Hello,

We rent driverless vehicles to factories and parcel depots, and we need a new one: a tape-guided AGV with two powered roller-and-belt shelves, one above the other. It stops beside a fixed conveyor, hands over a full tote from one shelf and takes an empty one back on the other. We would take 120 a year. Hirers drive them into things, so damaged parts must come off with hand tools.

Each shelf carries 50 kg. Totes are up to 400 mm wide, 500 long and 320 high, and travel lengthways across the vehicle. The station belts are 455 and 975 mm above the floor and run at 18 m/min. Later hirers will have other heights. The guide tape is 30 to 50 mm wide.

The vehicle may be 950 mm long and 650 wide, and must turn round in a 1.1 m lane. Our van's lift limits it to 130 kg empty. We want at least 35 m/min fully loaded, on floors with 2% slopes and 8 mm dips, and a stop within 0.5 m. It should run an 8-hour shift on one charge, at 24 V, with no more than 400 W of drive motors. One person must be able to move a dead vehicle out of the way.

It will be assessed to EN ISO 3691-4. Emergency stops must work even if the controller has crashed.

We are aiming at 9,000 euros a vehicle. Our builder is a sheet-metal and machining shop. It won't pay for steel moulds at this volume, and its deburring tumbler takes nothing longer than 300 mm.

Regards,
Fleet purchasing

# The design

**Turning in a 1.1 m lane**

A steered wheel at one end and a fixed axle at the other is the simplest layout. With 660 mm between them, the vehicle pivots about the fixed axle, and the far bumper's corners swing at about 780 mm radius: a 1.56 m circle. Two driven wheels on one axis at the middle, steering by their difference in speed, let the vehicle spin about its centre. The bumper corners then sweep about 940 mm. Four swivel casters at 660 by 330 mm carry the rest.

**Force at the wheels**

I estimate 105 kg empty, so 205 kg loaded. A 2% slope takes 40 N, rolling about 40 N, and 0.5 m/s² another 103 N. On 150 mm wheels, 183 N needs 6.9 N m at each.

The 400 W limit leaves room for two 150 W wheel motors and two 35 W conveyor motors, 370 W in all. A wheel motor gives 0.48 N m; through 30:1 at 91% that is 13 N m, and 26 at peak. Limited to 2,550 rpm, it turns the wheel at 85 rpm, or 40 m/min.

**Two gearmotors that won't fit end to end**

The wheel could hang on the gearbox's 14 mm shaft, but in a rental vehicle every knock would then go into the gearbox. So each wheel gets a 20 mm axle on two 6204 bearings. In line, such a unit is 287 mm long and a pair 574. With walls, and post sockets outside them, the vehicle would be about 670 wide.

I set each motor 67.5 mm to one side, in opposite directions, so that the two pass each other. Spur gears of 36 and 54 teeth bridge the offset and turn a stock 20:1 gearbox into 30:1. The gears are case-hardened 16MnCr5. Their case and lid are milled from 6061 plate, which needs no casting pattern, and the case's bearing and gearbox seats are bored in one set-up. At the outer bearing the wheel's 426 N load and 256 N of grip, 31 mm out, bend the axle to about 20 MPa, or 41 if that grip acts sideways at the tread.

**Keeping grip over a dip**

Rigid wheels would lose contact in an 8 mm dip. A swinging arm would let drive torque add to or take from the wheel's load, differently each way. Instead, each unit slides on two upright 16 mm rods in ball bushings, with 10 mm of travel each way.

Two springs of 3.3 N/mm, pressed in 42 mm, give 277 N. With some 83 N of unit weight, each wheel stands on 360 N, and between about 295 and 425 over the travel. At a friction of 0.6 the pair grips with 432 N, or 75 N m in a spin at 174 mm from the middle. Swinging all casters round under full load takes an estimated 58 N m. At full droop 61 N m remains. The casters need crowned treads; flat ones scrub harder.

More spring force would take load off the casters. As it is, they keep 1,030 − 720 = 310 N of the empty vehicle.

**A rack that can be repaired and reset**

A welded rack is cheaper in parts, but one bent post scraps it and its heights are fixed. I use 28 by 1 mm stainless lean tube, sawn to length, in bought clamp joints. For another station height the joints slide along the posts, and only the four short uprights are cut anew. The posts stand in sockets on bolted 5 mm steel brackets. The side panels are notched round these, so they come off with the rack standing.

**Shelves without a motor underneath**

A motor and chain below each shelf would need room and guards. A 24 V motor roller hides its drive, reducer and brake inside a 50 mm tube. Two 100 mm belts carry its motion over four idlers at 125 mm pitch. At 115 rpm the belts run at 18 m/min, and 2.7 N m gives 108 N of pull; rolling a 50 kg tote at 5% takes 25.

The far idler is made in the shop, with a crown of 0.6 mm on the diameter under each belt to keep it in track. It moves 8 mm in and 10 out, so that the belts go on slack and are set by two jack screws. Between the covers 466 mm is clear, and 386 mm is clear above the lower belts.

**Shapes for this shop**

At 120 a year, laser-cut and folded steel needs no tooling of its own. The chassis is 3 mm S235, with 4 mm bumper rails and 6 mm shelves over the casters, welded and powder-coated. Ten kinds of sheet that hands reach are too large for the tumbler, so their edges are brushed 0.3 mm by hand on the flat blank before folding.

The nose caps curve both ways. An injection mould is out of reach, so both are vacuum-formed in ABS to one shape and drilled differently.

**A shift's energy**

I estimate 100 W travelling loaded and 36 W standing. Two thirds of 8 hours on the move takes 630 Wh, and transfers bring it to about 650. Lead batteries, used to half their charge at some 33 Wh/kg, would weigh 40 kg and bring the vehicle to 137. Two lithium iron phosphate packs of 25.6 V and 18 Ah hold 920 Wh in 8 kg.

**Stopping without the controller**

Stop buttons, bumpers and scanner stop outputs go in two channels to a bought safety relay. It opens two contactors in series, removes the drivers' torque and lets the spring brakes close. Each motor brake holds 0.32 N m: 0.32 × 30 / 0.075 × 2 = 256 N, below the grip. From 40 m/min, with 0.12 s of delay, the loaded vehicle stops in about 0.26 m, or 0.29 down a 2% slope.

**Cables, assembly and service**

Motor leads rise through an edged slot in the electronics tray, with slack for the suspension. Folded spring seats screen the wheels from the boards. Each kind of plug has its own size, so a lead can't enter a socket of another kind on a motor or driver. Each shelf's cable crosses in a spacer channel.

The chassis is welded and coated first. Drive units, built on the bench, go in from below, and the side panels follow; the electronics tray and the batteries go in from above; then come the other covers, brackets, rack and finished shelves. A battery lifts out and slides under the lowest tube and its saddles with 3.5 mm to spare.

**Check against the brief**

- Shelves, 50 kg each: drive sized for it. A full tote over one end adds 245 N × 84 mm / 553 mm³ = 37 MPa to the long tube there, which yields at some 210. The clamp joints' slip load must be had from their maker before release; to be load-tested.
- Totes and stations: met. Belts at 455 and 975 mm, 18 m/min; 466 mm clear width, 386 height, shelves 582 long.
- Other heights: met from 452 mm up to the top tube, with new uprights; beyond that the posts must be longer too. Any lower, the lowest tube shuts the batteries in, and they need another way out.
- Tape: sensors at both noses; tracking to be tested.
- Size: met, 856 by 586 mm. Turning: met, about 940 mm.
- Mass: 105 kg estimated; to be weighed.
- Speed: met, 40 m/min. Slopes: met by calculation. Dips: within the 10 mm of travel, but a loaded spin at full droop has only 61 N m of grip against an estimated 58; to be tested. If it slips, the springs must be pressed further, with ballast to keep the casters' load.
- Stop: 0.29 m at worst by calculation; to be tested.
- Voltage and motors: met, 24 V and 370 W.
- Shift: 650 of 920 Wh by estimate; to be tested.
- Dead vehicle: a switch releases the brakes from battery or charger. With no power at all, a nut on each drive unit lifts its wheel 8 mm. Push force to be tested.
- Emergency stops: met, independent of the controller. EN ISO 3691-4: to be assessed.
- Hand-tool repair: met for covers, bumpers, rack, shelves and drive units, though a nose skirt comes off only once the post brackets over its ends are loosened. Not met for the chassis, which is welded: the bumper rails behind the bumpers must be bolted on instead, or the buyer asked whether a workshop may mend them.
- Price: not costed; parts and hours must be added up against the 9,000 euros before an order. Folded sheet, bought clamps and rollers, and formed caps serve it.

Weak spots, and what is done about them:

- Standing on the caster shelf, the scanners would look out at about 157 mm, and only the bumper would feel lower things. So they hang head down through the shelf and look out at about 88 mm, just above the bumper, where they catch an ankle or someone lying down. The nose is open there from 74 to 100 mm, the nose ribs are cut back, and the tape sensor's hanger passes behind and below the scanners. That nothing of the vehicle stands in their field is to be tested. Things lower than this strip are still felt only by the bumper, and its 16 mm can't stop the vehicle in time from full speed. That stays open: it takes a sensor that sees lower, as a bumper deep enough would make the vehicle longer than 950 mm.
- A full tote on an end roller tips with 490 N × 85 mm = 42 N m, against 51 from the casters' load. So the controller must be programmed to let only one shelf pass a full tote at a time. If the empty vehicle weighs under 99 kg, the casters' share no longer covers even that, and ballast must make it up.
- A side push of some 45 N at the top tube leans the empty vehicle on its springs; on the casters alone, about 150 would tip it. Anyone leaning on the rack can do that, so each post bracket has a fixed foot, a 16 mm steel bar welded under it beyond the side panel's end, 280 mm from the vehicle's middle and 15 mm off the floor; an 8 mm dip takes 8 × 445 / 330 = 11 mm of that. The feet touch down 115 mm outside the casters, when the weight, an estimated 350 mm up, has moved 350 × 15 / 115 = 46 mm: tipping then takes 1,030 × (280 − 46) / 1,120 = 215 N. The feet stand 27 mm outside the bumper's sides, so the scanners' stop field must cover their width too. A push test must show whether ballast is needed too.
- Hand brushing costs labour on every vehicle; I accept that.

design.py (build123d, millimetres) builds the pieces and their assembly, and ends with product, the parts list, where each made piece names the folder of its shop programs. Its other words: bodies: what moves as one, the first standing still; joins: how the copies of a body hold; joints: a tree, each at 0 in the pose drawn; stops: copies that meet at the end of a range; couples: gears, screws, belts and cables; rolls: how it runs on the floor; springs: their two ends; cables: drawn only; order: each copy with the way it comes from, and how far; show: about six seconds of the product at work; along: threaded on before the wire is fixed; carries: the load of its use; yearly: how many are made in a year; spec: the ratings, loads, sizes and flows of such a product; drives: what moves each axis; tools: tool points with their payload. Part 1 of 4:

FILE: design.py
"""Two-way tape-guided vehicle with a tube rack and two belt-on-roller decks. The nose with the buttons points to -x."""

import math

from build123d import *


# ---------------------------------------------------------------- base skin
CLEARANCE = 30                      # floor to the underside of the sides
HALF_WIDTH = 240
SIDE_END = 285                      # the flat sides end here and the noses begin
SKIN_T = 1.5
SEAM = 1
WALL_TOP = 240
COVER_T = 2
NOSE_X, NOSE_R, NOSE_TOP = 405, 65, 250
SKIRT_Z = 76
SKIRT_TOP, VIEW_X = 232, 335        # forward of VIEW_X the skirt ends at the caster shelf, and the scanner looks out below it
CAP_WALL, CAP_EDGE, CAP_DRAFT = 2.6, 12, 3
BUMPER_START, BUMPER_X, BUMPER_TOP, BUMPER_T = 325, 412, 70, 16
PANEL_SCREWS = [(x, z) for x in (-270, 0, 270) for z in (54, 220)] + [(x, 48) for x in (-306, 306)]
COVER_SCREWS = [(x, y) for x in (-260, 0, 260) for y in (-207, 207)]
FAN_AT, FAN_SIZE, FAN_T, FAN_PITCH, FAN_HOLE = (219, 188), 80, 25, 71.5, 74
FAN_SCREWS = [(FAN_AT[0] + i * FAN_PITCH / 2, FAN_AT[1] + j * FAN_PITCH / 2) for i in (-1, 1) for j in (-1, 1)]
GUARD_SIZE, GUARD_T, GUARD_HOLE, GUARD_PITCH = 82, 1, 4, 6
FILTER_T = 0.5                      # under each outer guard
BUTTON_X, BUTTON_PITCH = 332, 48
STOP_Y = 3.5 * BUTTON_PITCH
BUTTON_Y = [STOP_Y - k * BUTTON_PITCH for k in range(1, 8)]
BUTTON_D, STOP_D, LAMP_D, SWITCH_D = 16, 22, 6, 30
LAMP_AT = (357, 165)
RELEASE_AT, CHARGE_AT = (BUTTON_X, BUTTON_Y[0]), (368, 72)      # in the rear cap; the charger's plug stands clear of the rack
PANEL_T, PANEL_X, PANEL_LEGS = 2, (302, 390), (160, 188)
CAP_SCREWS = [(378, y) for y in (-143, 143)]
SWITCH_AT, SWITCH_BEZEL = (-222, 112), 40
FINGER_SLOT = (-20, 0, 34, 14)
DECK_CABLES = [(-246, 152), (-246, 178)]
GROMMET_D, LOOM_GROMMET_D, CABLE_NOTCH = 14, 32, 7

# ---------------------------------------------------------------- chassis
PLATE_T = 3
WALL_OUT = HALF_WIDTH - SKIN_T
WALL_IN = WALL_OUT - PLATE_T
WALL_FLANGE, WALL_EAR_TOP = 43, 148
SERVICE_WINDOW = (-95, 95), (62, 212)       # for the wheel's screw, and for a spanner on the droop nut
FLOOR_Z = 33
BAY_X = 150
BULKHEAD_X = 261
BULKHEAD_OUT = BULKHEAD_X + PLATE_T
LOOM_Y, LOOM_Z = 140, 210
SHELF_Z, SHELF_T = 100, 6
SHELF_TOP = SHELF_Z + SHELF_T
RIB_Y, RIB_TOP_END = 92, 360        # the ribs' upper part ends behind the scanner's view
BUMPER_RAIL_TOP, BUMPER_RAIL_T = 74, 4
BUMPER_SCREWS, BUMPER_LEAD = [(y, 58) for y in (-150, -45, 45, 150)], (66, 58)
CASTER_AT, CASTER_D, CASTER_TRAIL, CASTER_HOLES = (330, 165), 75, 25, (46, 70)
CASTER_W, CASTER_CROWN = 25, 3
CASTER_SCREWS = [(i * CASTER_HOLES[0] / 2, j * CASTER_HOLES[1] / 2) for i in (-1, 1) for j in (-1, 1)]
SCANNER_X, SCANNER_HOLE, STAND_H, STAND_T = 372, 48, 35, 2      # the scanner hangs head down through the shelf and looks out just above the bumper
STAND_SCREWS = [(0, y) for y in (-48, 48)]
SCANNER_SCREWS = [(x, y) for x in (-18, 18) for y in (-18, 18)]
TAPE_X, TAPE_Z, HANGER_T = 378, 25, 3
HANGER_X, HANGER_STEP = (315, 345), 64          # it passes behind and below the scanner's head
HANGER_SCREWS = [(328, y) for y in (-25, 25)]
TAPE_SCREWS = [(y, 36) for y in (-35, 35)]
FLOOR_TOP = FLOOR_Z + PLATE_T
# Two flat packs lie one on the other. With the top cover, the strap and its plug off, each lifts straight up and slides out under the rack's lowest tube.
BATTERY_X, BATTERY_Y, BATTERY = -207, -46, (102, 268, 78)
BATTERY_SOCKET_X = 39
FLOOR_PAD, PAD_PITCH = (90, 20, 5), 210
BATTERY_Z = [FLOOR_TOP + FLOOR_PAD[2] + k * BATTERY[2] for k in (0, 1)]
STOP_PAD, STOP_PAD_Z, STOP_PADS = (20, 44, 4), 112, [(-BAY_X - PLATE_T, -150), (-BAY_X - PLATE_T, 60), (-BULKHEAD_X, -35)]       # on both walls, where the packs meet
POST_D, POST_TAP = 10, 16           # the spacer posts and their M4 holes
STRAP_X, STRAP, STRAP_PAD, PAD_SQUEEZE = -190, (18, 298, 3), (16, 50, 6), 2
POST_SLEEVE, SLEEVE_SQUEEZE = (16, 3.25, 140), 1       # foam takes up the cases' tolerance
STRAP_HOLES = [(0, s * ((BATTERY[1] + POST_SLEEVE[0]) / 2 - SLEEVE_SQUEEZE)) for s in (-1, 1)]
BATTERY_POSTS = [(STRAP_X, BATTERY_Y + y) for _, y in STRAP_HOLES]
DIN_RAIL, DIN_RAIL_AT, DIN_SCREW = (35, 90, 7.5), (-BATTERY_X, 158), 37     # TS 35 x 7.5, EN 60715; it lies along x, so that both ends of the relay are free for wires
DIN_SCREWS = [(DIN_RAIL_AT[0] + s * DIN_SCREW, DIN_RAIL_AT[1]) for s in (-1, 1)]
READER_SCREWS = [(-BATTERY_X, y) for y in (-30, 30)]
READER_LEAD = (235, 0)
RADIO_AT = (315, -82)
CONTACTOR, CONTACTORS_AT = (60, 40, 50), [(216, -112), (216, -168)]

# ---------------------------------------------------------------- drive unit
# Its own frame: x along the vehicle from the wheel's axis, y up, z outward from the vehicle's middle.
WHEEL_D, WHEEL_W, TREAD_T = 150, 40, 8
AXLE_Z = WHEEL_D / 2
MODULE, GEAR_TEETH, PINION_TEETH, BACKLASH, FACE_W = 1.5, 54, 36, 0.1, 15
GEARBOX_RATIO = 20
MOTOR_X = MODULE * (GEAR_TEETH + PINION_TEETH) / 2
CASE_AT, CASE_T, CASE_BACK, CASE_WALL, LID_T = 90, 46, 17, 11, 17
GEAR_ROOM = [(0, 0, 44), (MOTOR_X + 25.5, -25.5, 6), (MOTOR_X + 25.5, 25.5, 6)]
LID_OUTLINE = [(x, y, r + CASE_WALL) for x, y, r in GEAR_ROOM]
LID_SCREWS = [(-34.5, -34.5), (-34.5, 34.5), (30, -45), (30, 45), (101, -33.5), (101, 33.5)]
LID_DOWELS = [(-49.5, 0), (104.5, 0)]
LID_TAP, LID_COUNTERBORE, DOWEL_HOLE, DOWEL_SLIP, DOWEL_DEPTH = 12, (8, 4.5), 3.98, 4.02, 8
WHEEL_BEARING = (20, 47, 14)        # 6204-2RS
BEARING_RELIEF, LID_HOLE, LID_POCKET = 40, 28, (34, 3)
GEARBOX_PILOT, GEARBOX_PCD, GEARBOX_SHAFT = 50, 70, 14      # 60 mm planetary gearbox face
GEARBOX_SCREWS = [(MOTOR_X + GEARBOX_PCD / 2 * math.cos(a), GEARBOX_PCD / 2 * math.sin(a)) for a in (k * math.pi / 4 for k in (1, 3, 5, 7))]
GEARBOX_SEAT, GEARBOX_COUNTERBORE = 9, 9.5      # the screws' heads bear this far from the gearbox
GEARBOX_END, MOTOR_END, BRAKE_END, ENCODER_END = -62, -130, -156, -172      # from the gearbox face
MOTOR_FLANGE = 7
MOTOR_SOCKETS, MOTOR_SOCKET_X = {"motor": -115, "brake": -143, "encoder": -164}, -40
RING_D, RING_BORE, RING_T = 27, 20.2, 4
GEAR_BORE, GEAR_HUB, GEAR_L = 22, 36, 23
KEY_W, KEY_DEPTH, HUB_KEYWAY, GEAR_KEY, WHEEL_KEY = 6, 3.5, 2.8, 20, 32     # DIN 6885; at peak torque their flanks bear 68 and 40 MPa
PINION_HUB, PINION_L, PINION_KEY = 28, 31, (5, 2.3)
HUB_D, HUB_RIM, HUB_WEB, HUB_BOSS = WHEEL_D - 2 * TREAD_T, 5, 8, 45
END_WASHER, LOCK_WASHER = (30, 3), (6.5, 10.8, 1.8)
LID_AT = CASE_AT + CASE_T
AXLE_AT = CASE_AT + CASE_BACK - WHEEL_BEARING[2]
GEAR_AT = CASE_AT + CASE_BACK + RING_T
PINION_AT = GEAR_AT + FACE_W - PINION_L
WHEEL_AT = LID_AT + WHEEL_BEARING[2] + RING_T
AXLE_L = WHEEL_AT + WHEEL_W - 0.5 - AXLE_AT
GEAR_KEY_AT, WHEEL_KEY_AT = GEAR_AT + GEAR_L / 2 - AXLE_AT, WHEEL_AT + WHEEL_W / 2 - AXLE_AT

# ---------------------------------------------------------------- suspension
# Each drive unit slides on two upright rods, so that neither drive nor brake torque changes its wheel's load, whichever way the vehicle goes.
TRAVEL = 10                         # each way
GUIDE_X, GUIDE_Y, GUIDE_D = 128, CASE_AT + CASE_T / 2, 16
BUSHING = (GUIDE_D, 28, 37)         # LM16UU, two on each rod
BOSS_HALF, BOSS_Y, BOSS_HOLE, ARM_Y = 18, (-30, 48), 18, 22
KEEPER, KEEPER_SCREW, KEEPER_TAP = (34, 44, 2), 18.5, 9
SPRING_OD, SPRING_WIRE, SPRING_COILS, SPRING_FREE, SPRING_FITTED = 23, 2.5, 14, 102, 60
SPRING_Z = AXLE_Z + BOSS_Y[1] + KEEPER[2]
SEAT_Z = SPRING_Z + SPRING_FITTED
SEAT_TOP = SEAT_Z + PLATE_T
SEAT_EDGE, SEAT_SKIRT = 83, 143
GUIDE_FOOT, FOOT_HOLES = (-16, 50, 44, 6), [(39, s * 13) for s in (-1, 1)]      # from x, to x, width, thickness
GUIDE_FOOT_Z = FLOOR_Z - GUIDE_FOOT[3]
FOOT_SCREWS = [(GUIDE_X + x, s * GUIDE_Y + y) for s in (-1, 1) for x, y in FOOT_HOLES]
GUIDE_L, GUIDE_TAP, GUIDE_PLAY = SEAT_Z - GUIDE_FOOT_Z, 20, 0.03
# The droop nut is also the wheel lift: wound down 18 mm, it holds the wheel 8 mm off the floor, and a dead vehicle rolls on its casters.
DROOP_BOSS, DROOP_TAP, DROOP_BOLT_L, DROOP_BOLT_IN, DROOP_HOLE = 66, 17, 85, 13, 10
BUFFER_L = SEAT_Z - AXLE_Z - DROOP_BOSS - TRAVEL

# ---------------------------------------------------------------- electrical tray
TRAY_Z, TRAY_T, TRAY_X, TRAY_Y = 140, 2, (-148, 256), SEAT_EDGE - 3
TRAY_TOP = TRAY_Z + TRAY_T
TRAY_SCREWS = [(x, y) for x in (-136, 136) for y in (-60, 60)]
TRAY_SLOT = (116, 28)
STANDOFF, BOARD_T, BOARD_INSET = 10, 1.6, 6
BOARD_Z = TRAY_Z + STANDOFF
CONTROLLER_AT, CONTROLLER = (-72, 0), (100, 150)
POWER_AT, POWER = (72, 0), (100, 140)
CONTROLLER_PLUGS = {"sounder": (-42, 52), "battery": (-42, 39), "front scanner": (-42, 24), "front tape": (-42, 6), "buttons": (-42, -24), "release": (-42, -50),
                    "supply": (42, 53), "safety": (42, 35), "left brake": (42, 20), "right brake": (42, 9), "left driver": (42, -6),
                    "right driver": (42, -24), "fan": (42, -42), "charging": (42, -54),
                    "rear scanner": (-27, -67), "rear tape": (-9, -67), "radio": (9, -67), "reader": (27, -67)}
POWER_PLUGS = {"battery": (-20, 58), "contactors": (-30, 12), "precharge": (-4, 21), "converter": (36, 22), "controller": (36, 8), "safety": (16, 8),
               "left driver": (-36, -53), "right driver": (-16, -53), "lower deck": (7, -53), "upper deck": (34, -53)}
FOOT_L, FOOT_T = 10, 2              # the screw tabs of bought modules
DRIVER, DRIVERS_AT = (80, 56, 30), [(203, -48), (203, 13)]
DRIVER_SOCKETS = ("bus", "motor", "encoder", "signal")
# The noses of the plugs: each is wider or thicker than the others on its motor or driver, so that none enters a wrong socket.
PLUGS = {"motor": (12, 12), "brake": (14, 10), "bus": (16, 8), "encoder": (22, 6), "signal": (25, 4), "battery": (24, 9)}
PLUG_DEPTH, PLUG_BODY, SHROUD_WALL, SHROUD_H, LATCH_W = 9, 10, 1.5, 10, 4
SAFETY_RELAY, END_CLAMP = (99, 45, 107), (45, 8, 28)        # above the rail
CONVERTER, FUSE_HOLDER, SEAT_MODULE_AT = (60, 40, 22), (60, 40, 26), (-103, -150)       # one on each spring seat
BRIDGE, BRIDGES_AT = (54, 12, 7.5), [(x, -158) for x in (25, 105)]      # the room under a cable bridge
BRIDGE_SCREWS = [(x, y + s * (BRIDGE[0] + FOOT_L) / 2) for x, y in BRIDGES_AT for s in (-1, 1)]
RADIO, ROLLER_CARD = (56, 40, 22), (80, 50, 24)

# ---------------------------------------------------------------- rack
TUBE_D, TUBE_WALL = 28, 1
POST_X, POST_Y = 320, 262
DECK_TUBES, RACK_TOP = (337, 857), 1120
UPRIGHT_Y = 115
JOINT_D, JOINT_GAP, JOINT_REACH, JOINT_SLEEVE = 33, 1.5, 62, 50
JOINT_SCREW, JOINT_SEAT, TUBE_STOP, ELBOW_R = 24, 9, 31, 20
ELBOW_SCREW = ELBOW_R * (1 - math.sqrt(0.5))
BRACKET_T, BRACKET_X, BRACKET_Z, BRACKET_STEP = 5, (195, 356), (78, 163), (262, 142)
BRACKET_SCREWS = [(x, z) for x in (206, 239, 272) for z in (89, 124)]
SKIRT_SCREWS = [(295, z) for z in (95, 138)]
POST_Z, POST_BOLT, POST_HOLE = 89, 31, 6.6
SOCKET_D, SOCKET_WALL, SOCKET_L = 33.7, 3.2, 65     # 1 inch pipe
SOCKET_BORE = TUBE_D + 0.3
TIE_Z = (460, 740)
FOOT = (50, 39)
OUTRIGGER_AT, OUTRIGGER_D, OUTRIGGER_Z, OUTRIGGER_EDGE = (POST_X + 15, POST_Y + 11.5), 16, 15, 1.5      # clear of the side panel's end; the rim of its tip is 280 from the middle
POST_L = RACK_TOP - TUBE_STOP - POST_Z
CROSS_TUBE_L, LONG_TUBE_L = 2 * (POST_Y - TUBE_STOP), 2 * (POST_X - TUBE_STOP)
UPRIGHT_L = DECK_TUBES[1] - DECK_TUBES[0] - 2 * TUBE_STOP

# ---------------------------------------------------------------- deck: z from the top of its tubes
DECK_X, DECK_Y, DECK_H = 300, 291, 127
RAIL_X, RAIL_T, RAIL_Y = 250, 2, 289
RAIL_OUT = RAIL_X + RAIL_T
RAIL_FOOT, RAIL_LIP, RAIL_LIP_Y = 222, 294, 270
HOOD_T, HOOD_Z = 1.2, 3.5
RAIL_H = DECK_H - HOOD_T
HOOD_X, HOOD_NOTCH = 216, (246, 33)
HOOD_SCREWS = [(278, y) for y in (-255, 0, 255)]
EAR_SCREW = (278, 14)               # at the foot of each end of a cover
ROLLER_D, ROLLER_WALL, ROLLER_PITCH, ROLLER_Z = 50, 1.5, 125, 77
ROLLER_Y = [k * ROLLER_PITCH for k in range(-2, 3)]
ARCH = (60, 28)
BELT_X, BELT_W, BELT_T = 107, 100, 2
EYE, EYE_Z, EYE_Y, END_EYE_X = (32, 7), 112, (-250, 0, 250), 276
REFLECTOR = (40, 16, 3)
SCREW_EAR, REFLECTOR_EAR = (288, DECK_Y - HOOD_T, (7, 21)), (297, 286, (104, 120))      # folded from a rail's ends: to x, outer face, from z to z
IDLER_HALF, CAP_FLANGE, CAP_L, CAP_BORE = 240, 2, 16, 22
IDLER_BEARING = (12, 28, 8)         # 6001-2RS
IDLER_AXLE_D, SLEEVE_D, SLEEVE_BORE = 14, 16, 12.1
IDLER_JOURNAL = IDLER_BEARING[0] - 0.02
CROWN, CROWN_LAND, CROWN_EDGE, CROWN_RUNOUT = 0.6, 15, BELT_W / 2 + 1, 3        # ISO 22; keeps each belt in its track
IDLER_AXLE_L = 2 * RAIL_X - 0.6
CARRIER_WALL, CARRIER_AXLE_D = 1.2, 12      # of the three plain rollers in the middle
HEX_AXLE = 11.1                     # 7/16 inch hex axle of the motor roller
SPACER_Y, SPACER_W, SPACER_H, SPACER_T = 145, 60, 26, 1.5
SPACER_HOLE_Z, SPACER_SCREW = 20, 19
SADDLE_X, SADDLE_T, SADDLE_SCREW, SADDLE_W, SADDLE_L, SADDLE_GAP = 236, 1.5, 21, 54, 24, 0.5
SADDLE_SCREWS = [(SADDLE_X, i * POST_Y + j * SADDLE_SCREW) for i in (-1, 1) for j in (-1, 1)]
TENSION_Y, TENSION_BLOCK, TENSION_SCREW, JACK_L = 222, (10, 12, 36), 12, 40
TAKE_UP = (-8, 10)                  # of the far roller: the belts go on 1% slack and can be stretched 2%
PHOTOCELL_SCREW, LINK_SCREWS, CARD_AT = 11, (273, 282), (-62, 60)

CLEAR = {3: 3.4, 4: 4.5, 5: 5.5, 6: 6.6, 8: 9}
CLINCH = {3: (4.2, 6.3, 1.5), 4: (5.4, 7.9, 2), 5: (6.4, 8.7, 2), 6: (8.7, 11, 4)}      # hole, body, height
PITCH = {3: 0.5, 4: 0.7, 5: 0.8, 6: 1, 8: 1.25}
LEAD_IN, EDGE_BREAK = 0.5, 0.3
OPEN_RIM = 70                       # an opening with a longer rim is brushed like the outline; the holes for clinch nuts and axles are left as cut
END_FLOAT = 0.3                     # spare depth in a bearing's seat, so that no stack of tolerances preloads it
END_TAP = 18                        # depth of the M6 holes in the axles' ends
UP = (Align.CENTER, Align.CENTER, Align.MIN)
DOWN = (Align.CENTER, Align.CENTER, Align.MAX)


# ================================================================ sketches that several pieces use

def holes(plane, *sets):
    """Circles on a plane; each set is a diameter and its centres."""
    with BuildSketch(plane) as sketch:
        for d, centres in sets:
            with Locations(*centres):
                Circle(d / 2)
    return sketch.sketch


def window(plane, u, v, radius=0):
    """A rectangle from u[0] to u[1] and from v[0] to v[1]."""
    with BuildSketch(plane) as sketch:
        with Locations((sum(u) / 2, sum(v) / 2)):
            Rectangle(abs(u[1] - u[0]), abs(v[1] - v[0]))
        if radius:
            fillet(sketch.vertices(), radius)
    return sketch.sketch


def outline(plane, *corners):
    """A polygon; a third number at a corner is its radius."""
    with BuildSketch(plane) as sketch:
        Polygon(*[c[:2] for c in corners], align=None)
        for u, v, radius in (c for c in corners if len(c) == 3):
            fillet(sketch.vertices().sort_by_distance((u, v, 0))[0], radius)
    return sketch.sketch


def folded(plane, points, t, radius=None):
    """Section of a folded sheet: one face runs through the points, and the metal lies to its left. Bends are square, with this inside radius."""
    radius = radius or t
    ways = [(Vector(b) - Vector(a)).normalized() for a, b in zip(points, points[1:])]
    near, far = [], []
    for point, before, after in zip(points, [None] + ways, ways + [None]):
        shift = sum((Vector(-w.Y, w.X) * t for w in (before, after) if w is not None), Vector())
        radii = [(), ()]
        if before is not None and after is not None:
            radii = [(radius + t,), (radius,)][::1 if before.cross(after).Z > 0 else -1]
        near.append((*point, *radii[0]))
        far.append((point[0] + shift.X, point[1] + shift.Y, *radii[1]))
    return outline(plane, *near, *far[::-1])


def nose_wrap(z, start, front, half_width, corner, t):
    """Plan of a strip that runs round a nose; the sizes are those of its outer face."""
    return folded(Plane.XY.offset(z), [(start, -half_width), (front, -half_width), (front, half_width), (start, half_width)], t, corner - t)


def nose_plan(z, start, front, half_width, corner, back_corner=0):
    back = (back_corner,) if back_corner else ()
    return outline(Plane.XY.offset(z), (start, -half_width, *back), (front, -half_width, corner), (front, half_width, corner), (start, half_width, *back))


def tangents(circles):
    """Where a string round these circles (x, y, r; anticlockwise) leaves each one and meets the next."""
    runs = []
    for (x0, y0, r0), (x1, y1, r1) in zip(circles, circles[1:] + circles[:1]):
        a = math.atan2(y1 - y0, x1 - x0) - math.acos((r0 - r1) / math.hypot(x1 - x0, y1 - y0))
        runs.append(((x0 + r0 * math.cos(a), y0 + r0 * math.sin(a)), (x1 + r1 * math.cos(a), y1 + r1 * math.sin(a))))
    return runs


def wrapped(plane, circles):
    """The outline of a string drawn round circles."""
    runs = tangents(circles)
    with BuildSketch(plane) as sketch:
        with BuildLine():
            for (a, b), (c, _) in zip(runs, runs[1:] + runs[:1]):
                Line(a, b)
                TangentArc(b, c, tangent=Vector(b) - Vector(a))
        make_face()
    return sketch.sketch


def hexagon(plane, across_flats):
    with BuildSketch(plane) as sketch:
        RegularPolygon(across_flats / 2, 6, major_radius=False)
    return sketch.sketch


def turned(*corners):
    """Half section of a round piece about z, as (diameter, z); a third number at a corner is its chamfer."""
    with BuildSketch(Plane.XZ) as sketch:
        Polygon(*[(c[0] / 2, c[1]) for c in corners], align=None)
        for d, z, size in (c for c in corners if len(c) == 3):
            chamfer(sketch.vertices().sort_by_distance((d / 2, z, 0))[0], size)
    return sketch.sketch


def spur_teeth(z, teeth):
    """Involute teeth of 20 degrees, the first one on +x."""
    pitch, angle = MODULE * teeth / 2, math.radians(20)
    base, root, tip = pitch * math.cos(angle), pitch - 1.25 * MODULE, pitch + MODULE
    involute = lambda a: math.tan(a) - a
    half = lambda r: (math.pi * MODULE / 2 - BACKLASH) / (2 * pitch) + involute(angle) - involute(math.acos(min(base / r, 1)))
    polar = lambda r, a: (r * math.cos(a), r * math.sin(a))
    step = 2 * math.pi / teeth
    with BuildSketch(Plane.XY.offset(z)) as sketch:
        with BuildLine():
            for a in (k * step for k in range(teeth)):
                ThreePointArc(*[polar(r, a - half(r)) for r in (root, pitch, tip)])
                ThreePointArc(polar(tip, a - half(tip)), polar(tip, a), polar(tip, a + half(tip)))
                ThreePointArc(*[polar(r, a + half(r)) for r in (tip, pitch, root)])
                ThreePointArc(polar(root, a + half(root)), polar(root, a + step / 2), polar(root, a + step - half(root)))
        make_face()
    return sketch.sketch


def cut_edges(part, t):
    """Where a sheet's two sides meet its cut faces. On pieces that hands reach and the tumbler can't take, these are brushed before folding"""
    cut = [f for f in part.faces() if 2 * f.area < t * sum(e.length for e in f.edges())]
    rims = [w for f in part.faces() if f not in cut for w in (f.outer_wire(), *(w for w in f.inner_wires() if w.length > OPEN_RIM))]
    on_sides = {e for w in rims for e in w.edges()}
    return [e for f in cut for e in f.edges() if e in on_sides]


def both_ends(points):
    return [(s * x, z) for s in (-1, 1) for x, z in points]


def tabs(size, at=(0, 0)):
    """The two screw holes of a bought module."""
    return [(at[0] + s * (size[0] + FOOT_L) / 2, at[1]) for s in (-1, 1)]


def board_holes(size, at=(0, 0)):
    return [(at[0] + i * (size[0] / 2 - BOARD_INSET), at[1] + j * (size[1] / 2 - BOARD_INSET)) for i in (-1, 1) for j in (-1, 1)]


CONTACTOR_SCREWS = [p for at in CONTACTORS_AT for p in tabs(CONTACTOR, at)]
SEAT_SCREWS = tabs(CONVERTER, SEAT_MODULE_AT) + BRIDGE_SCREWS


# ================================================================ chassis weldment
# Each piece is drawn for the near side or the rear end; its twin is the same piece turned half round.

def make_side_wall(brushed=True):
    with BuildPart() as wall:
        extrude(folded(Plane.YZ, [(WALL_FLANGE, WALL_TOP), (0, WALL_TOP), (0, CLEARANCE)], PLATE_T), SIDE_END, both=True)
        extrude(window(Plane.XZ, (-BUMPER_START, BUMPER_START), (CLEARANCE, WALL_EAR_TOP)), -PLATE_T)
        extrude(window(Plane.XZ, *SERVICE_WINDOW, 15), -PLATE_T, mode=Mode.SUBTRACT)
        extrude(holes(Plane.XZ, (FAN_HOLE, [FAN_AT]), (CLEAR[4], FAN_SCREWS), (CLINCH[4][0], PANEL_SCREWS + both_ends(SKIRT_SCREWS)),
                      (CLINCH[6][0], both_ends(BRACKET_SCREWS))), -PLATE_T, mode=Mode.SUBTRACT)
        extrude(holes(Plane.XY.offset(WALL_TOP), (CLINCH[4][0], [(x, y + WALL_OUT) for x, y in COVER_SCREWS if y < 0])), -PLATE_T, mode=Mode.SUBTRACT)
        if brushed:
            chamfer(cut_edges(wall.part, PLATE_T), EDGE_BREAK)
    return wall.part


def make_bulkhead():
    """The floor and the outer wall of an end bay: the front one holds the batteries, the rear one the safety relay and the contactors."""
    shoulder = WALL_OUT - WALL_FLANGE - 5, WALL_TOP - 12
    with BuildPart() as bulkhead:
        extrude(folded(Plane.XZ, [(BAY_X + PLATE_T, FLOOR_Z), (BULKHEAD_OUT, FLOOR_Z), (BULKHEAD_OUT, WALL_TOP)], PLATE_T), WALL_IN, both=True)
        face = Plane.YZ.offset(BULKHEAD_X)
        for s in (-1, 1):
            extrude(window(face, (s * shoulder[0], s * HALF_WIDTH), (shoulder[1], WALL_TOP)), PLATE_T, mode=Mode.SUBTRACT)
            extrude(window(face, (s * 45, s * 200), (125, 180), 15), PLATE_T, mode=Mode.SUBTRACT)
            extrude(holes(face, (LOOM_GROMMET_D, [(s * LOOM_Y, LOOM_Z)])), PLATE_T, mode=Mode.SUBTRACT)
        extrude(holes(Plane.XY.offset(FLOOR_Z), (CLEAR[4], READER_SCREWS + [(-x, -y) for x, y in BATTERY_POSTS]), (CLINCH[4][0], DIN_SCREWS), (CLINCH[5][0], FOOT_SCREWS),
                      (3, CONTACTOR_SCREWS), (GROMMET_D, [READER_LEAD])), PLATE_T, mode=Mode.SUBTRACT)
    return bulkhead.part


def make_bay_wall(brushed=True):
    """Between the drive bay and an end bay; its middle is folded over to carry the tray."""
    ledge, notch = TRAY_Y - 8, GUIDE_FOOT[2] / 2 + 4
    with BuildPart() as wall:
        extrude(window(Plane.YZ, (-WALL_IN, WALL_IN), (FLOOR_Z - PLATE_T, SEAT_TOP)), PLATE_T)
        extrude(window(Plane.YZ, (-SEAT_EDGE, SEAT_EDGE), (TRAY_Z - 16, SEAT_TOP + 10), 3), PLATE_T, mode=Mode.SUBTRACT)
        extrude(folded(Plane.XZ, [(PLATE_T, TRAY_Z - 25), (PLATE_T, TRAY_Z), (-24, TRAY_Z)], PLATE_T), ledge, both=True)
        for s in (-1, 1):
            extrude(window(Plane.YZ, (s * GUIDE_Y - notch, s * GUIDE_Y + notch), (0, FLOOR_Z + 0.5), 1.5), PLATE_T, mode=Mode.SUBTRACT)
        extrude(holes(Plane.XY.offset(TRAY_Z), (CLINCH[5][0], [(x - BAY_X, y) for x, y in TRAY_SCREWS if x > 0])), -PLATE_T, mode=Mode.SUBTRACT)
        if brushed:
            chamfer(cut_edges(wall.part, PLATE_T), EDGE_BREAK)
    return wall.part


def make_caster_shelf():
    casters = [(CASTER_AT[0] + x, s * CASTER_AT[1] + y) for s in (-1, 1) for x, y in CASTER_SCREWS]
    stand = [(SCANNER_X + x, y) for x, y in STAND_SCREWS]
    with BuildPart() as shelf:
        extrude(nose_plan(0, BULKHEAD_OUT, NOSE_X - 3, WALL_IN, NOSE_R - 3), SHELF_T)
        extrude(window(Plane.XY, (280, 312), (-58, 58), 12), SHELF_T, mode=Mode.SUBTRACT)
        extrude(holes(Plane.XY, (SCANNER_HOLE, [(SCANNER_X, 0)])), SHELF_T, mode=Mode.SUBTRACT)
        extrude(holes(Plane.XY, (CLEAR[8], casters), (5, HANGER_SCREWS + stand), (3, tabs(RADIO, RADIO_AT)), (CLEAR[4], CAP_SCREWS),
                      (46, [(CASTER_AT[0], s * CASTER_AT[1]) for s in (-1, 1)])), SHELF_T, mode=Mode.SUBTRACT)
    return shelf.part


def make_nose_rib():
    front = BUMPER_X - BUMPER_RAIL_T
    with BuildPart() as rib:
        extrude(outline(Plane.XZ, (BULKHEAD_OUT, 45), (front, 45), (front, BUMPER_RAIL_TOP - 2), (RIB_TOP_END, BUMPER_RAIL_TOP - 2, 3),
                        (RIB_TOP_END, SHELF_Z), (BULKHEAD_OUT, SHELF_Z)), PLATE_T / 2, both=True)
    return rib.part


def make_bumper_rail(brushed=True):
    with BuildPart() as rail:
        extrude(nose_wrap(CLEARANCE, BUMPER_START, BUMPER_X, WALL_OUT, NOSE_R + 3, BUMPER_RAIL_T), BUMPER_RAIL_TOP - CLEARANCE)
        extrude(holes(Plane.YZ.offset(BUMPER_X), (CLEAR[4], BUMPER_SCREWS), (8, [BUMPER_LEAD])), -BUMPER_RAIL_T, mode=Mode.SUBTRACT)
        if brushed:
            chamfer(cut_edges(rail.part, BUMPER_RAIL_T), EDGE_BREAK)
    return rail.part


def make_spring_seat():
    """Spans the drive bay over one wheel: it takes the springs and the rods, and shuts the wheel off from the boards and the cables."""
    with BuildPart() as seat:
        extrude(folded(Plane.YZ, [(-SEAT_EDGE, SEAT_SKIRT), (-SEAT_EDGE, SEAT_TOP), (-WALL_IN, SEAT_TOP)], PLATE_T), BAY_X, both=True)
        extrude(holes(Plane.XY.offset(SEAT_Z), (CLEAR[8], [(s * GUIDE_X, -GUIDE_Y) for s in (-1, 1)]), (DROOP_HOLE, [(0, -GUIDE_Y)]), (3, SEAT_SCREWS)),
                PLATE_T, mode=Mode.SUBTRACT)
    return seat.part


def make_switch_plate():
    """Carries the main switch, so that the top cover lifts off over it. Its origin is on the switch's axis."""
    root, half = -BULKHEAD_X - SWITCH_AT[0], SWITCH_BEZEL / 2 + 2
    with BuildPart() as plate:
        extrude(outline(Plane.XY, (root, -half), (half, -half, 10), (half, half, 10), (root, half)), PLATE_T)
        extrude(holes(Plane.XY, (SWITCH_D + 0.5, [(0, 0)])), PLATE_T, mode=Mode.SUBTRACT)
    return plate.part


# ================================================================ covers of the base

def make_side_panel(brushed=True):
    """Notched round the post brackets, so that it comes off while the rack stands."""
    step, tail, foot, top = SKIRT_Z - SEAM, BRACKET_X[0] - SEAM, BRACKET_Z[0] - SEAM, BRACKET_Z[1] + SEAM
    rise, shoulder = BRACKET_STEP[0] - SEAM, BRACKET_STEP[1] + SEAM
    end = [(BUMPER_START, CLEARANCE, 1), (BUMPER_START, step), (SIDE_END, step), (SIDE_END, foot), (tail, foot, 3), (tail, shoulder, 3), (rise, shoulder, 1.5),
           (rise, top, 3), (SIDE_END, top), (SIDE_END, WALL_TOP)]
    with BuildPart() as panel:
        extrude(outline(Plane.XZ, *end, *[(-x, *rest) for x, *rest in end[::-1]]), SKIN_T)
        extrude(holes(Plane.XZ, (FAN_HOLE, [FAN_AT]), (CLEAR[4], FAN_SCREWS + PANEL_SCREWS)), SKIN_T, mode=Mode.SUBTRACT)
        if brushed:
            chamfer(cut_edges(panel.part, SKIN_T), EDGE_BREAK)
    return panel.part


def make_top_cover(brushed=True):
    """The deck cables leave their grommets by the notches, when it is taken off."""
    x, y, length, width = FINGER_SLOT
    with BuildPart() as cover:
        with BuildSketch():
            RectangleRounded(2 * SIDE_END, 2 * HALF_WIDTH, 2)
            with Locations((x, y)):
                SlotOverall(length, width, mode=Mode.SUBTRACT)
        extrude(amount=COVER_T)
        extrude(holes(Plane.XY, (CLEAR[4], COVER_SCREWS), (SWITCH_BEZEL + 2 * SEAM, [SWITCH_AT]), (GROMMET_D, DECK_CABLES)), COVER_T, mode=Mode.SUBTRACT)
        for u, v in DECK_CABLES:
            extrude(window(Plane.XY, (-SIDE_END, u), (v - CABLE_NOTCH / 2, v + CABLE_NOTCH / 2)), COVER_T, mode=Mode.SUBTRACT)
        if brushed:
            chamfer(cut_edges(cover.part, COVER_T), EDGE_BREAK)
    return cover.part


def make_guard():
    mesh = [(i * GUARD_PITCH, j * GUARD_PITCH) for i in range(-6, 7) for j in range(-6, 7) if math.hypot(i, j) * GUARD_PITCH < FAN_HOLE / 2 + 1]
    with BuildPart() as guard:
        with BuildSketch():
            RectangleRounded(GUARD_SIZE, GUARD_SIZE, 2)
            with GridLocations(FAN_PITCH, FAN_PITCH, 2, 2):
                Circle(CLEAR[4] / 2, mode=Mode.SUBTRACT)
            with Locations(*mesh):
                Circle(GUARD_HOLE / 2, mode=Mode.SUBTRACT)
        extrude(amount=GUARD_T)
    return guard.part


def make_nose_skirt(brushed=True):
    with BuildPart() as skirt:
        extrude(nose_wrap(SKIRT_Z, SIDE_END + SEAM, NOSE_X, HALF_WIDTH, NOSE_R, SKIN_T), SKIRT_TOP - SKIRT_Z)
        extrude(window(Plane.XZ, (VIEW_X, NOSE_X + 10), (CLEARANCE, SHELF_Z), 2), HALF_WIDTH + 1, both=True, mode=Mode.SUBTRACT)
        extrude(holes(Plane.XZ, (CLEAR[4], SKIRT_SCREWS)), HALF_WIDTH + 1, both=True, mode=Mode.SUBTRACT)
        if brushed:
            chamfer(cut_edges(skirt.part, SKIN_T), EDGE_BREAK)
    return skirt.part


def cap_form(inset, below=0):
    """The cap as a solid, or the room in it, an inset smaller; below carries its drafted sides on under the rim."""
    rim, slope = SKIRT_TOP + SEAM - below, math.tan(math.radians(CAP_DRAFT))
    less = inset - below * slope
    with BuildPart() as form:
        extrude(nose_plan(rim, SIDE_END + SEAM + less, NOSE_X - less, HALF_WIDTH - less, NOSE_R - less, CAP_EDGE + 3 - less), NOSE_TOP - inset - rim)
        draft(form.faces().filter_by(lambda f: abs(f.normal_at().Z) < 0.1), Plane.XY.offset(rim), CAP_DRAFT)
        fillet(form.faces().sort_by(Axis.Z)[-1].edges(), CAP_EDGE - inset)
    return form.part


CAP_HOLES = [(STOP_D + 0.5, [(BUTTON_X, STOP_Y)]), (CLEAR[4], CAP_SCREWS)]
FRONT_CAP_HOLES = CAP_HOLES + [(BUTTON_D + 0.5, [(BUTTON_X, y) for y in BUTTON_Y]), (LAMP_D + 0.5, [LAMP_AT])]
REAR_CAP_HOLES = CAP_HOLES + [(BUTTON_D + 0.5, [RELEASE_AT, CHARGE_AT])]        # stop button, brake release and charge socket


def nose_cap(cutouts):
    with BuildPart() as cap:
        add(cap_form(0))
        add(cap_form(CAP_WALL, 1), mode=Mode.SUBTRACT)
        extrude(holes(Plane.XY.offset(NOSE_TOP), *cutouts), -2 * CAP_WALL, mode=Mode.SUBTRACT)
    return cap.part


def make_front_cap():
    return nose_cap(FRONT_CAP_HOLES)


def make_rear_cap():
    return nose_cap(REAR_CAP_HOLES)


PANEL_TOP = NOSE_TOP - CAP_WALL
PANEL_POST_L = PANEL_TOP - PANEL_T - SHELF_TOP
BATTERY_POST_L = FLOOR_PAD[2] + 2 * BATTERY[2] + STRAP_PAD[2] - PAD_SQUEEZE


def make_button_panel():
    """Backs the cap and takes the switch nuts; its legs carry a blow on the stop button down to the shelf"""
    back, front = PANEL_X
    with BuildPart() as panel:
        extrude(folded(Plane.XZ, [(front, 0), (back, 0), (back, -14)], PANEL_T), PANEL_LEGS[1], both=True)
        for s in (-1, 1):
            extrude(window(Plane.YZ.offset(back), [s * y for y in PANEL_LEGS], (SHELF_TOP - PANEL_TOP, -10)), PANEL_T)
        extrude(holes(Plane.XY, (STOP_D + 0.5, [(BUTTON_X, STOP_Y)]), (CLEAR[4], CAP_SCREWS), (BUTTON_D + 0.5, [(BUTTON_X, y) for y in BUTTON_Y] + [CHARGE_AT]),
                      (LAMP_D + 0.5, [LAMP_AT])), -PANEL_T, mode=Mode.SUBTRACT)
    return panel.part


def spacer_post(length):
    """Tapped at both ends"""
    with BuildPart() as post:
        revolve(turned((0, POST_TAP), (4, POST_TAP), (4, 0), (POST_D, 0, LEAD_IN), (POST_D, length, LEAD_IN), (4, length), (4, length - POST_TAP), (0, length - POST_TAP)))
    return post.part


def make_panel_post():
    return spacer_post(PANEL_POST_L)


def make_battery_post():
    return spacer_post(BATTERY_POST_L)


# ================================================================ brackets and boards inside

def make_scanner_stand():
    with BuildPart() as stand:
        extrude(folded(Plane.YZ, [(-58, 0), (-33, 0), (-33, STAND_H - STAND_T), (33, STAND_H - STAND_T), (33, 0), (58, 0)], STAND_T), 25, both=True)
        extrude(holes(Plane.XY, (CLEAR[5], STAND_SCREWS), (CLEAR[3], SCANNER_SCREWS)), STAND_H, mode=Mode.SUBTRACT)
    return stand.part


def make_sensor_hanger():
    """Its slots set the tape sensor's height."""
    with BuildPart() as hanger:
        extrude(folded(Plane.XZ, [(TAPE_X, TAPE_Z), (TAPE_X, HANGER_STEP), (HANGER_X[1], HANGER_STEP), (HANGER_X[1], SHELF_Z), (HANGER_X[0], SHELF_Z)], HANGER_T, 4), 43, both=True)
        extrude(holes(Plane.XY.offset(SHELF_Z), (CLEAR[5], HANGER_SCREWS)), -HANGER_T, mode=Mode.SUBTRACT)
        with BuildSketch(Plane.YZ.offset(TAPE_X)):
            with Locations(*TAPE_SCREWS):
                SlotCenterToCenter(8, CLEAR[4], rotation=90)
        extrude(amount=-HANGER_T, mode=Mode.SUBTRACT)
    return hanger.part


def make_battery_strap():
    with BuildPart() as strap:
        with BuildSketch():
            RectangleRounded(*STRAP[:2], 5)
        extrude(amount=STRAP[2])
        extrude(holes(Plane.XY, (CLEAR[4], STRAP_HOLES)), STRAP[2], mode=Mode.SUBTRACT)
    return strap.part


BOARD_POSTS = board_holes(CONTROLLER, CONTROLLER_AT) + board_holes(POWER, POWER_AT)
MODULE_SCREWS = [p for at in DRIVERS_AT for p in tabs(DRIVER, at)]


def make_tray():
    with BuildPart() as tray:
        extrude(folded(Plane.YZ.offset(TRAY_X[0]), [(TRAY_Y, -12), (TRAY_Y, TRAY_T), (-TRAY_Y, TRAY_T), (-TRAY_Y, -12)], TRAY_T), TRAY_X[1] - TRAY_X[0])
        with BuildSketch():
            SlotOverall(*TRAY_SLOT, rotation=90)
        extrude(amount=TRAY_T, mode=Mode.SUBTRACT)
        extrude(holes(Plane.XY, (CLEAR[5], TRAY_SCREWS), (CLINCH[3][0], BOARD_POSTS + MODULE_SCREWS)), TRAY_T, mode=Mode.SUBTRACT)
    return tray.part


def bare_board(size):
    with BuildPart() as board:
        with BuildSketch():
            Rectangle(*size)
            with Locations(*board_holes(size)):
                Circle(1.6, mode=Mode.SUBTRACT)
        extrude(amount=BOARD_T)
    return board.part


def make_controller_board():
    return bare_board(CONTROLLER)


def make_power_board():
    return bare_board(POWER)


# ================================================================ drive unit

BUSHING_DEPTH = 2 * BUSHING[2] + END_FLOAT
GUIDES = [(s * GUIDE_X, 0) for s in (-1, 1)]
KEEPER_SCREWS = [(x, s * KEEPER_SCREW) for x, _ in GUIDES for s in (-1, 1)]


def make_arm_case():
    """The gear case, with an arm to each guide rod; z = 0 is the face for the gearbox."""
    seat, width = WHEEL_BEARING[1], WHEEL_BEARING[2] + END_FLOAT
    top, floor = Plane.XY.offset(CASE_T), Plane.XY.offset(CASE_BACK)
    (low, high), inner, end = BOSS_Y, GUIDE_X - BOSS_HALF, GUIDE_X + BOSS_HALF
    bosses = Plane(origin=(0, high, CASE_T / 2), x_dir=(1, 0, 0), z_dir=(0, 1, 0))
    with BuildPart() as case:
        extrude(wrapped(Plane.XY, LID_OUTLINE), CASE_T)
        extrude(outline(Plane.XY, (0, ARM_Y), (0, low), (end, low, 3), (end, high, 3), (75, high, 20), (14, DROOP_BOSS, 5), (-14, DROOP_BOSS, 5), (-45, high, 20),
                        (-end, high, 3), (-end, low, 3), (-inner, low, 3), (-inner, ARM_Y, 11)), CASE_T)
        fillet([case.edges().filter_by(Axis.Z).sort_by_distance((x, y, CASE_T / 2))[0] for x, y in ((-LID_OUTLINE[0][2], ARM_Y), (inner, low))], 11)
        extrude(wrapped(floor, GEAR_ROOM), CASE_T, mode=Mode.SUBTRACT)
        extrude(holes(floor, (seat, [(0, 0)])), -width, mode=Mode.SUBTRACT)
        extrude(holes(floor, (BEARING_RELIEF, [(0, 0)])), -width - 1, mode=Mode.SUBTRACT)
        extrude(holes(Plane.XY, (GEARBOX_PILOT, [(MOTOR_X, 0)]), (CLEAR[5], GEARBOX_SCREWS)), CASE_T, mode=Mode.SUBTRACT)
        extrude(holes(floor, (GEARBOX_COUNTERBORE, GEARBOX_SCREWS)), GEARBOX_SEAT - CASE_BACK, mode=Mode.SUBTRACT)
        extrude(holes(bosses, (BUSHING[1], GUIDES)), -BUSHING_DEPTH, mode=Mode.SUBTRACT)
        extrude(holes(bosses, (BOSS_HOLE, GUIDES)), low - high, mode=Mode.SUBTRACT)
        mouths = {(seat, 0, CASE_BACK), (GEARBOX_PILOT, 0, 0), (BUSHING[1], high, CASE_T / 2)}
        chamfer([e for e in case.edges().filter_by(GeomType.CIRCLE) if tuple(round(v, 2) for v in (2 * e.radius, e.arc_center.Y, e.arc_center.Z)) in mouths], LEAD_IN)
        extrude(holes(top, (4, LID_SCREWS)), -LID_TAP, mode=Mode.SUBTRACT)
        extrude(holes(top, (DOWEL_HOLE, LID_DOWELS)), -DOWEL_DEPTH - 1, mode=Mode.SUBTRACT)
        extrude(holes(bosses, (3, KEEPER_SCREWS)), -KEEPER_TAP, mode=Mode.SUBTRACT)
        extrude(holes(bosses.offset(DROOP_BOSS - high), (8, [(0, 0)])), -DROOP_TAP, mode=Mode.SUBTRACT)
    return case.part


def make_arm_lid():
    _, seat, width = WHEEL_BEARING
    with BuildPart() as lid:
        extrude(wrapped(Plane.XY, LID_OUTLINE), LID_T)
        revolve(turned((0, 0), (seat + 2 * LEAD_IN, 0), (seat, LEAD_IN), (seat, width), (BEARING_RELIEF, width), (BEARING_RELIEF, width + 1),
                       (LID_HOLE, width + 1), (LID_HOLE, LID_T), (0, LID_T)), mode=Mode.SUBTRACT)
        extrude(holes(Plane.XY, (LID_POCKET[0], [(MOTOR_X, 0)])), LID_POCKET[1], mode=Mode.SUBTRACT)
        extrude(holes(Plane.XY, (CLEAR[4], LID_SCREWS), (DOWEL_SLIP, LID_DOWELS)), LID_T, mode=Mode.SUBTRACT)
        extrude(holes(Plane.XY.offset(LID_T), (LID_COUNTERBORE[0], LID_SCREWS)), -LID_COUNTERBORE[1], mode=Mode.SUBTRACT)
    return lid.part


def make_gear():
    with BuildPart() as gear:
        extrude(spur_teeth(0, GEAR_TEETH), FACE_W)
        revolve(turned((0, 0), (GEAR_HUB, 0), (GEAR_HUB, GEAR_L, LEAD_IN), (0, GEAR_L)))
        revolve(turned((0, 0), (GEAR_BORE + 1, 0), (GEAR_BORE, LEAD_IN), (GEAR_BORE, GEAR_L - LEAD_IN), (GEAR_BORE + 1, GEAR_L), (0, GEAR_L)), mode=Mode.SUBTRACT)
        extrude(window(Plane.XY, (0, GEAR_BORE / 2 + HUB_KEYWAY), (-KEY_W / 2, KEY_W / 2)), GEAR_L, mode=Mode.SUBTRACT)
    return gear.part


def make_pinion():
    width, depth = PINION_KEY
    with BuildPart() as pinion:
        extrude(spur_teeth(PINION_L - FACE_W, PINION_TEETH), FACE_W)
        revolve(turned((0, 0), (PINION_HUB, 0, LEAD_IN), (PINION_HUB, PINION_L), (0, PINION_L)))
        revolve(turned((0, 0), (GEARBOX_SHAFT + 1, 0), (GEARBOX_SHAFT, LEAD_IN), (GEARBOX_SHAFT, PINION_L), (0, PINION_L)), mode=Mode.SUBTRACT)
        extrude(window(Plane.XY, (0, GEARBOX_SHAFT / 2 + depth), (-width / 2, width / 2)), PINION_L, mode=Mode.SUBTRACT)
    return pinion.part


BEARING_SEAT, GEAR_SEAT, WHEEL_SEAT = WHEEL_BEARING[0] + 0.01, GEAR_BORE + 0.03, WHEEL_BEARING[0] - 0.02
AXLE_STEPS = (GEAR_AT + 0.5 - AXLE_AT, GEAR_AT + GEAR_L - AXLE_AT, LID_AT - AXLE_AT, WHEEL_AT - RING_T - AXLE_AT)


def make_axle():
    gear, collar, bearing, wheel = AXLE_STEPS
    with BuildPart() as axle:
        revolve(turned((0, 0), (BEARING_SEAT, 0, LEAD_IN), (BEARING_SEAT, gear), (GEAR_SEAT, gear, EDGE_BREAK), (GEAR_SEAT, collar), (RING_D, collar), (RING_D, bearing),
                       (BEARING_SEAT, bearing), (BEARING_SEAT, wheel), (WHEEL_SEAT, wheel), (WHEEL_SEAT, AXLE_L, LEAD_IN), (6, AXLE_L), (6, AXLE_L - END_TAP), (0, AXLE_L - END_TAP)))
        for d, z, length in ((GEAR_BORE, GEAR_KEY_AT, GEAR_KEY), (WHEEL_BEARING[0], WHEEL_KEY_AT, WHEEL_KEY)):
            with BuildSketch(Plane.YZ.offset(d / 2 - KEY_DEPTH)):
                with Locations((0, z)):
                    SlotOverall(length, KEY_W, rotation=90)
            extrude(amount=KEY_W, mode=Mode.SUBTRACT)
    return axle.part


def make_spacer_ring():
    with BuildPart() as ring:
        revolve(turned((RING_BORE, 0), (RING_D, 0, EDGE_BREAK), (RING_D, RING_T, EDGE_BREAK), (RING_BORE, RING_T)))
    return ring.part


def make_end_washer():
    with BuildPart() as washer:
        revolve(turned((CLEAR[6], 0), (END_WASHER[0], 0), END_WASHER, (CLEAR[6], END_WASHER[1])))
    return washer.part

def make_guide_rod():
    """Ground shafting. Its screw draws it up against the spring seat; its lower end only stands in the foot's bore."""
    with BuildPart() as rod:
        revolve(turned((0, 0), (GUIDE_D, 0, 1), (GUIDE_D, GUIDE_L, LEAD_IN), (8, GUIDE_L), (8, GUIDE_L - GUIDE_TAP), (0, GUIDE_L - GUIDE_TAP)))
    return rod.part


def make_guide_foot():
    """Its origin is on the rod's axis; the play of its screws lets the rod find its place."""
    start, end, width, t = GUIDE_FOOT
    with BuildPart() as foot:
        extrude(outline(Plane.XY, (start, -width / 2, 15), (end, -width / 2, 5), (end, width / 2, 5), (start, width / 2, 15)), t)
        extrude(holes(Plane.XY, (GUIDE_D + GUIDE_PLAY, [(0, 0)]), (CLEAR[6], FOOT_HOLES)), t, mode=Mode.SUBTRACT)
    return foot.part


def make_bushing_keeper():
    """Shuts the ball bushings in and seats the spring."""
    with BuildPart() as keeper:
        with BuildSketch():
            RectangleRounded(*KEEPER[:2], 4)
        extrude(amount=KEEPER[2])
        extrude(holes(Plane.XY, (GUIDE_D + 1, [(0, 0)]), (CLEAR[3], [(0, s * KEEPER_SCREW) for s in (-1, 1)])), KEEPER[2], mode=Mode.SUBTRACT)
    return keeper.part


def tube(d, wall, length):
    with BuildPart() as part:
        with BuildSketch():
            Circle(d / 2)
            Circle(d / 2 - wall, mode=Mode.SUBTRACT)
        extrude(amount=length)
    return part.part


def make_spring():
    return tube(SPRING_OD, SPRING_WIRE, SPRING_FITTED)


# ================================================================ rack

def bracket_plate(end, t):
    (start, _), (z0, z1), (step, tail) = BRACKET_X, BRACKET_Z, BRACKET_STEP
    with BuildPart() as plate:
        extrude(outline(Plane.XZ, (start, z0, 2), (end, z0, 2), (end, z1, 2), (step, z1, 2), (step, tail, 2.5), (start, tail, 2)), t / 2, both=True)
        extrude(holes(Plane.XZ, (CLEAR[6], BRACKET_SCREWS), (CLEAR[4], SKIRT_SCREWS)), t, both=True, mode=Mode.SUBTRACT)
    return plate.part


def make_bracket_plate():
    return bracket_plate(BRACKET_X[1], BRACKET_T)


def make_bracket_shim():
    """Fills the side panel's notch, so that the bracket's screws clamp through solid steel"""
    return bracket_plate(SIDE_END, SKIN_T)


def make_bracket_foot():
    """Its origin is under the post; the hole drains the socket when it is washed for coating."""
    back = POST_Y - HALF_WIDTH - BRACKET_T
    with BuildPart() as foot:
        extrude(outline(Plane.XY, (-FOOT[0] / 2, back), (-FOOT[0] / 2, back - FOOT[1], 4), (FOOT[0] / 2, back - FOOT[1], 4), (FOOT[0] / 2, back)), BRACKET_T, dir=(0, 0, -1))
        extrude(holes(Plane.XY, (10, [(0, 0)])), -BRACKET_T, mode=Mode.SUBTRACT)
    return foot.part


def make_outrigger():
    """Hangs under the bracket's foot, and meets the floor before the vehicle can tip sideways."""
    length = POST_Z - BRACKET_T - OUTRIGGER_Z
    with BuildPart() as bar:
        revolve(turned((0, 0), (OUTRIGGER_D, 0, OUTRIGGER_EDGE), (OUTRIGGER_D, length), (0, length)))
    return bar.part


def cross_hole():
    """For the post's bolt"""
    return holes(Plane.YZ, (POST_HOLE, [(0, POST_BOLT)]))


def make_socket():
    with BuildPart() as socket:
        revolve(turned((SOCKET_BORE, 0), (SOCKET_D, 0), (SOCKET_D, SOCKET_L), (SOCKET_BORE, SOCKET_L, LEAD_IN)))
        extrude(cross_hole(), SOCKET_D, both=True, mode=Mode.SUBTRACT)
    return socket.part


def make_post():
    with BuildPart() as post:
        add(tube(TUBE_D, TUBE_WALL, POST_L))
        extrude(cross_hole(), TUBE_D, both=True, mode=Mode.SUBTRACT)
    return post.part


def make_cross_tube():
    return tube(TUBE_D, TUBE_WALL, CROSS_TUBE_L)


def make_long_tube():
    return tube(TUBE_D, TUBE_WALL, LONG_TUBE_L)


def make_upright():
    return tube(TUBE_D, TUBE_WALL, UPRIGHT_L)


# ================================================================ deck
# Both rails are drawn on the +x side, with the motor roller's end toward -y (wide) or +y (narrow, which is turned half round).

def rail(way, *ears):
    """What both rails share; way is +1 if the tension slot lies toward +y."""
    face = Plane.YZ.offset(RAIL_X)
    with BuildPart() as part:
        extrude(folded(Plane.XZ, [(RAIL_FOOT, 0), (RAIL_OUT, 0), (RAIL_OUT, RAIL_H - RAIL_T), (RAIL_LIP, RAIL_H - RAIL_T)], RAIL_T), RAIL_Y, both=True)
        for s in (-1, 1):
            extrude(window(face, (s * RAIL_LIP_Y, s * DECK_Y), (RAIL_H - 2 * RAIL_T - 1.5, DECK_H)), DECK_X - RAIL_X, mode=Mode.SUBTRACT)
        for tip, y, (z0, z1) in ears:
            for s in (-1, 1):
                extrude(window(face, (s * (y - 2.5 * RAIL_T), s * DECK_Y), (z0 - RAIL_T, z1 + RAIL_T)), RAIL_T, mode=Mode.SUBTRACT)
            extrude(folded(Plane.XY.offset(z0), [(tip, y), (RAIL_X, y), (RAIL_X, -y), (tip, -y)], RAIL_T), z1 - z0)
        extrude(holes(Plane.XZ, (CLINCH[4][0], [EAR_SCREW])), DECK_Y, both=True, mode=Mode.SUBTRACT)
        with BuildSketch(face):
            with Locations((way * ROLLER_Y[0], ROLLER_Z)):
                RegularPolygon(HEX_AXLE / 2 + 0.1, 6, major_radius=False)
            with Locations((way * (ROLLER_Y[-1] + sum(TAKE_UP) / 2), ROLLER_Z)):
                SlotCenterToCenter(TAKE_UP[1] - TAKE_UP[0], CLEAR[6])
        extrude(amount=RAIL_T, mode=Mode.SUBTRACT)
        extrude(holes(face, (CLEAR[6], [(y, ROLLER_Z) for y in ROLLER_Y[1:-1]]), (GROMMET_D, [(way * SPACER_Y, SPACER_HOLE_Z)]),
                      (CLEAR[5], [(i * SPACER_Y + j * SPACER_SCREW, SPACER_HOLE_Z) for i in (-1, 1) for j in (-1, 1)]),
                      (CLEAR[4], [(way * TENSION_Y, ROLLER_Z + s * TENSION_SCREW) for s in (-1, 1)])), RAIL_T, mode=Mode.SUBTRACT)
        extrude(holes(Plane.XY, (CLINCH[4][0], SADDLE_SCREWS + HOOD_SCREWS)), DECK_H, mode=Mode.SUBTRACT)
    return part.part


def eyes(plane, places):
    """Windows for the light beams."""
    with BuildSketch(plane) as sketch:
        with Locations(*[(u, EYE_Z) for u in places]):
            RectangleRounded(*EYE, 1)
    return sketch.sketch


def make_narrow_rail(brushed=True):
    with BuildPart() as part:
        add(rail(-1, SCREW_EAR, REFLECTOR_EAR))
        extrude(eyes(Plane.YZ.offset(RAIL_X), EYE_Y), RAIL_T, mode=Mode.SUBTRACT)
        if brushed:
            chamfer(cut_edges(part.part, RAIL_T), EDGE_BREAK)
    return part.part


PHOTOCELL_SCREWS = [(y + s * PHOTOCELL_SCREW, EYE_Z) for y in EYE_Y for s in (-1, 1)]
LINK_HOLES = [(s * y, EYE_Z) for s in (-1, 1) for y in LINK_SCREWS]


def make_wide_rail(brushed=True):
    with BuildPart() as part:
        add(rail(1, SCREW_EAR))
        extrude(holes(Plane.YZ.offset(RAIL_X), (CLEAR[3], PHOTOCELL_SCREWS + LINK_HOLES), (7, [(y, EYE_Z) for y in EYE_Y]), (CLINCH[3][0], tabs(ROLLER_CARD, CARD_AT))),
                RAIL_T, mode=Mode.SUBTRACT)
        if brushed:
            chamfer(cut_edges(part.part, RAIL_T), EDGE_BREAK)
    return part.part


def hood(section, x0, x1, end_face):
    """A folded box: the long section, and two ends that fold down from the top between x0 and x1 and widen to close the corners."""
    bend = 2 * HOOD_T
    with BuildPart() as part:
        extrude(folded(Plane.XZ, section, HOOD_T), DECK_Y - bend, both=True)
        extrude(folded(Plane.YZ.offset(x0), [(DECK_Y, DECK_H - 10), (DECK_Y, DECK_H), (-DECK_Y, DECK_H), (-DECK_Y, DECK_H - 10)], HOOD_T), x1 - x0)
        for y in (DECK_Y - HOOD_T, -DECK_Y):
            extrude(outline(Plane.XZ.offset(-y), *end_face), HOOD_T, dir=(0, 1, 0))
        extrude(eyes(Plane.XZ, [END_EYE_X]), DECK_Y, both=True, mode=Mode.SUBTRACT)
        extrude(holes(Plane.XZ, (CLEAR[4], [EAR_SCREW])), DECK_Y, both=True, mode=Mode.SUBTRACT)
        extrude(holes(Plane.XY.offset(DECK_H), (CLEAR[4], HOOD_SCREWS)), -HOOD_T, mode=Mode.SUBTRACT)
    return part.part


def brush_hood(box, *flanges):
    """Breaks a cover's cut edges, then the ends of its long flanges. The reliefs in its corners are drawn square"""
    with BuildPart() as cover:
        add(box)
        below_bends = DECK_H - 2.5 * HOOD_T
        chamfer([e for e in cut_edges(cover.part, HOOD_T) if e.bounding_box().max.Z < below_bends or math.isclose(e.center().X, RAIL_X)], EDGE_BREAK)
        for x in flanges:
            upright = cover.edges().filter_by(Axis.Z).filter_by_position(Axis.X, x - 1.5 * HOOD_T, x + 1.5 * HOOD_T)
            chamfer([e for e in upright if math.isclose(abs(e.center().Y), DECK_Y - 2 * HOOD_T)], EDGE_BREAK)
    return cover.part
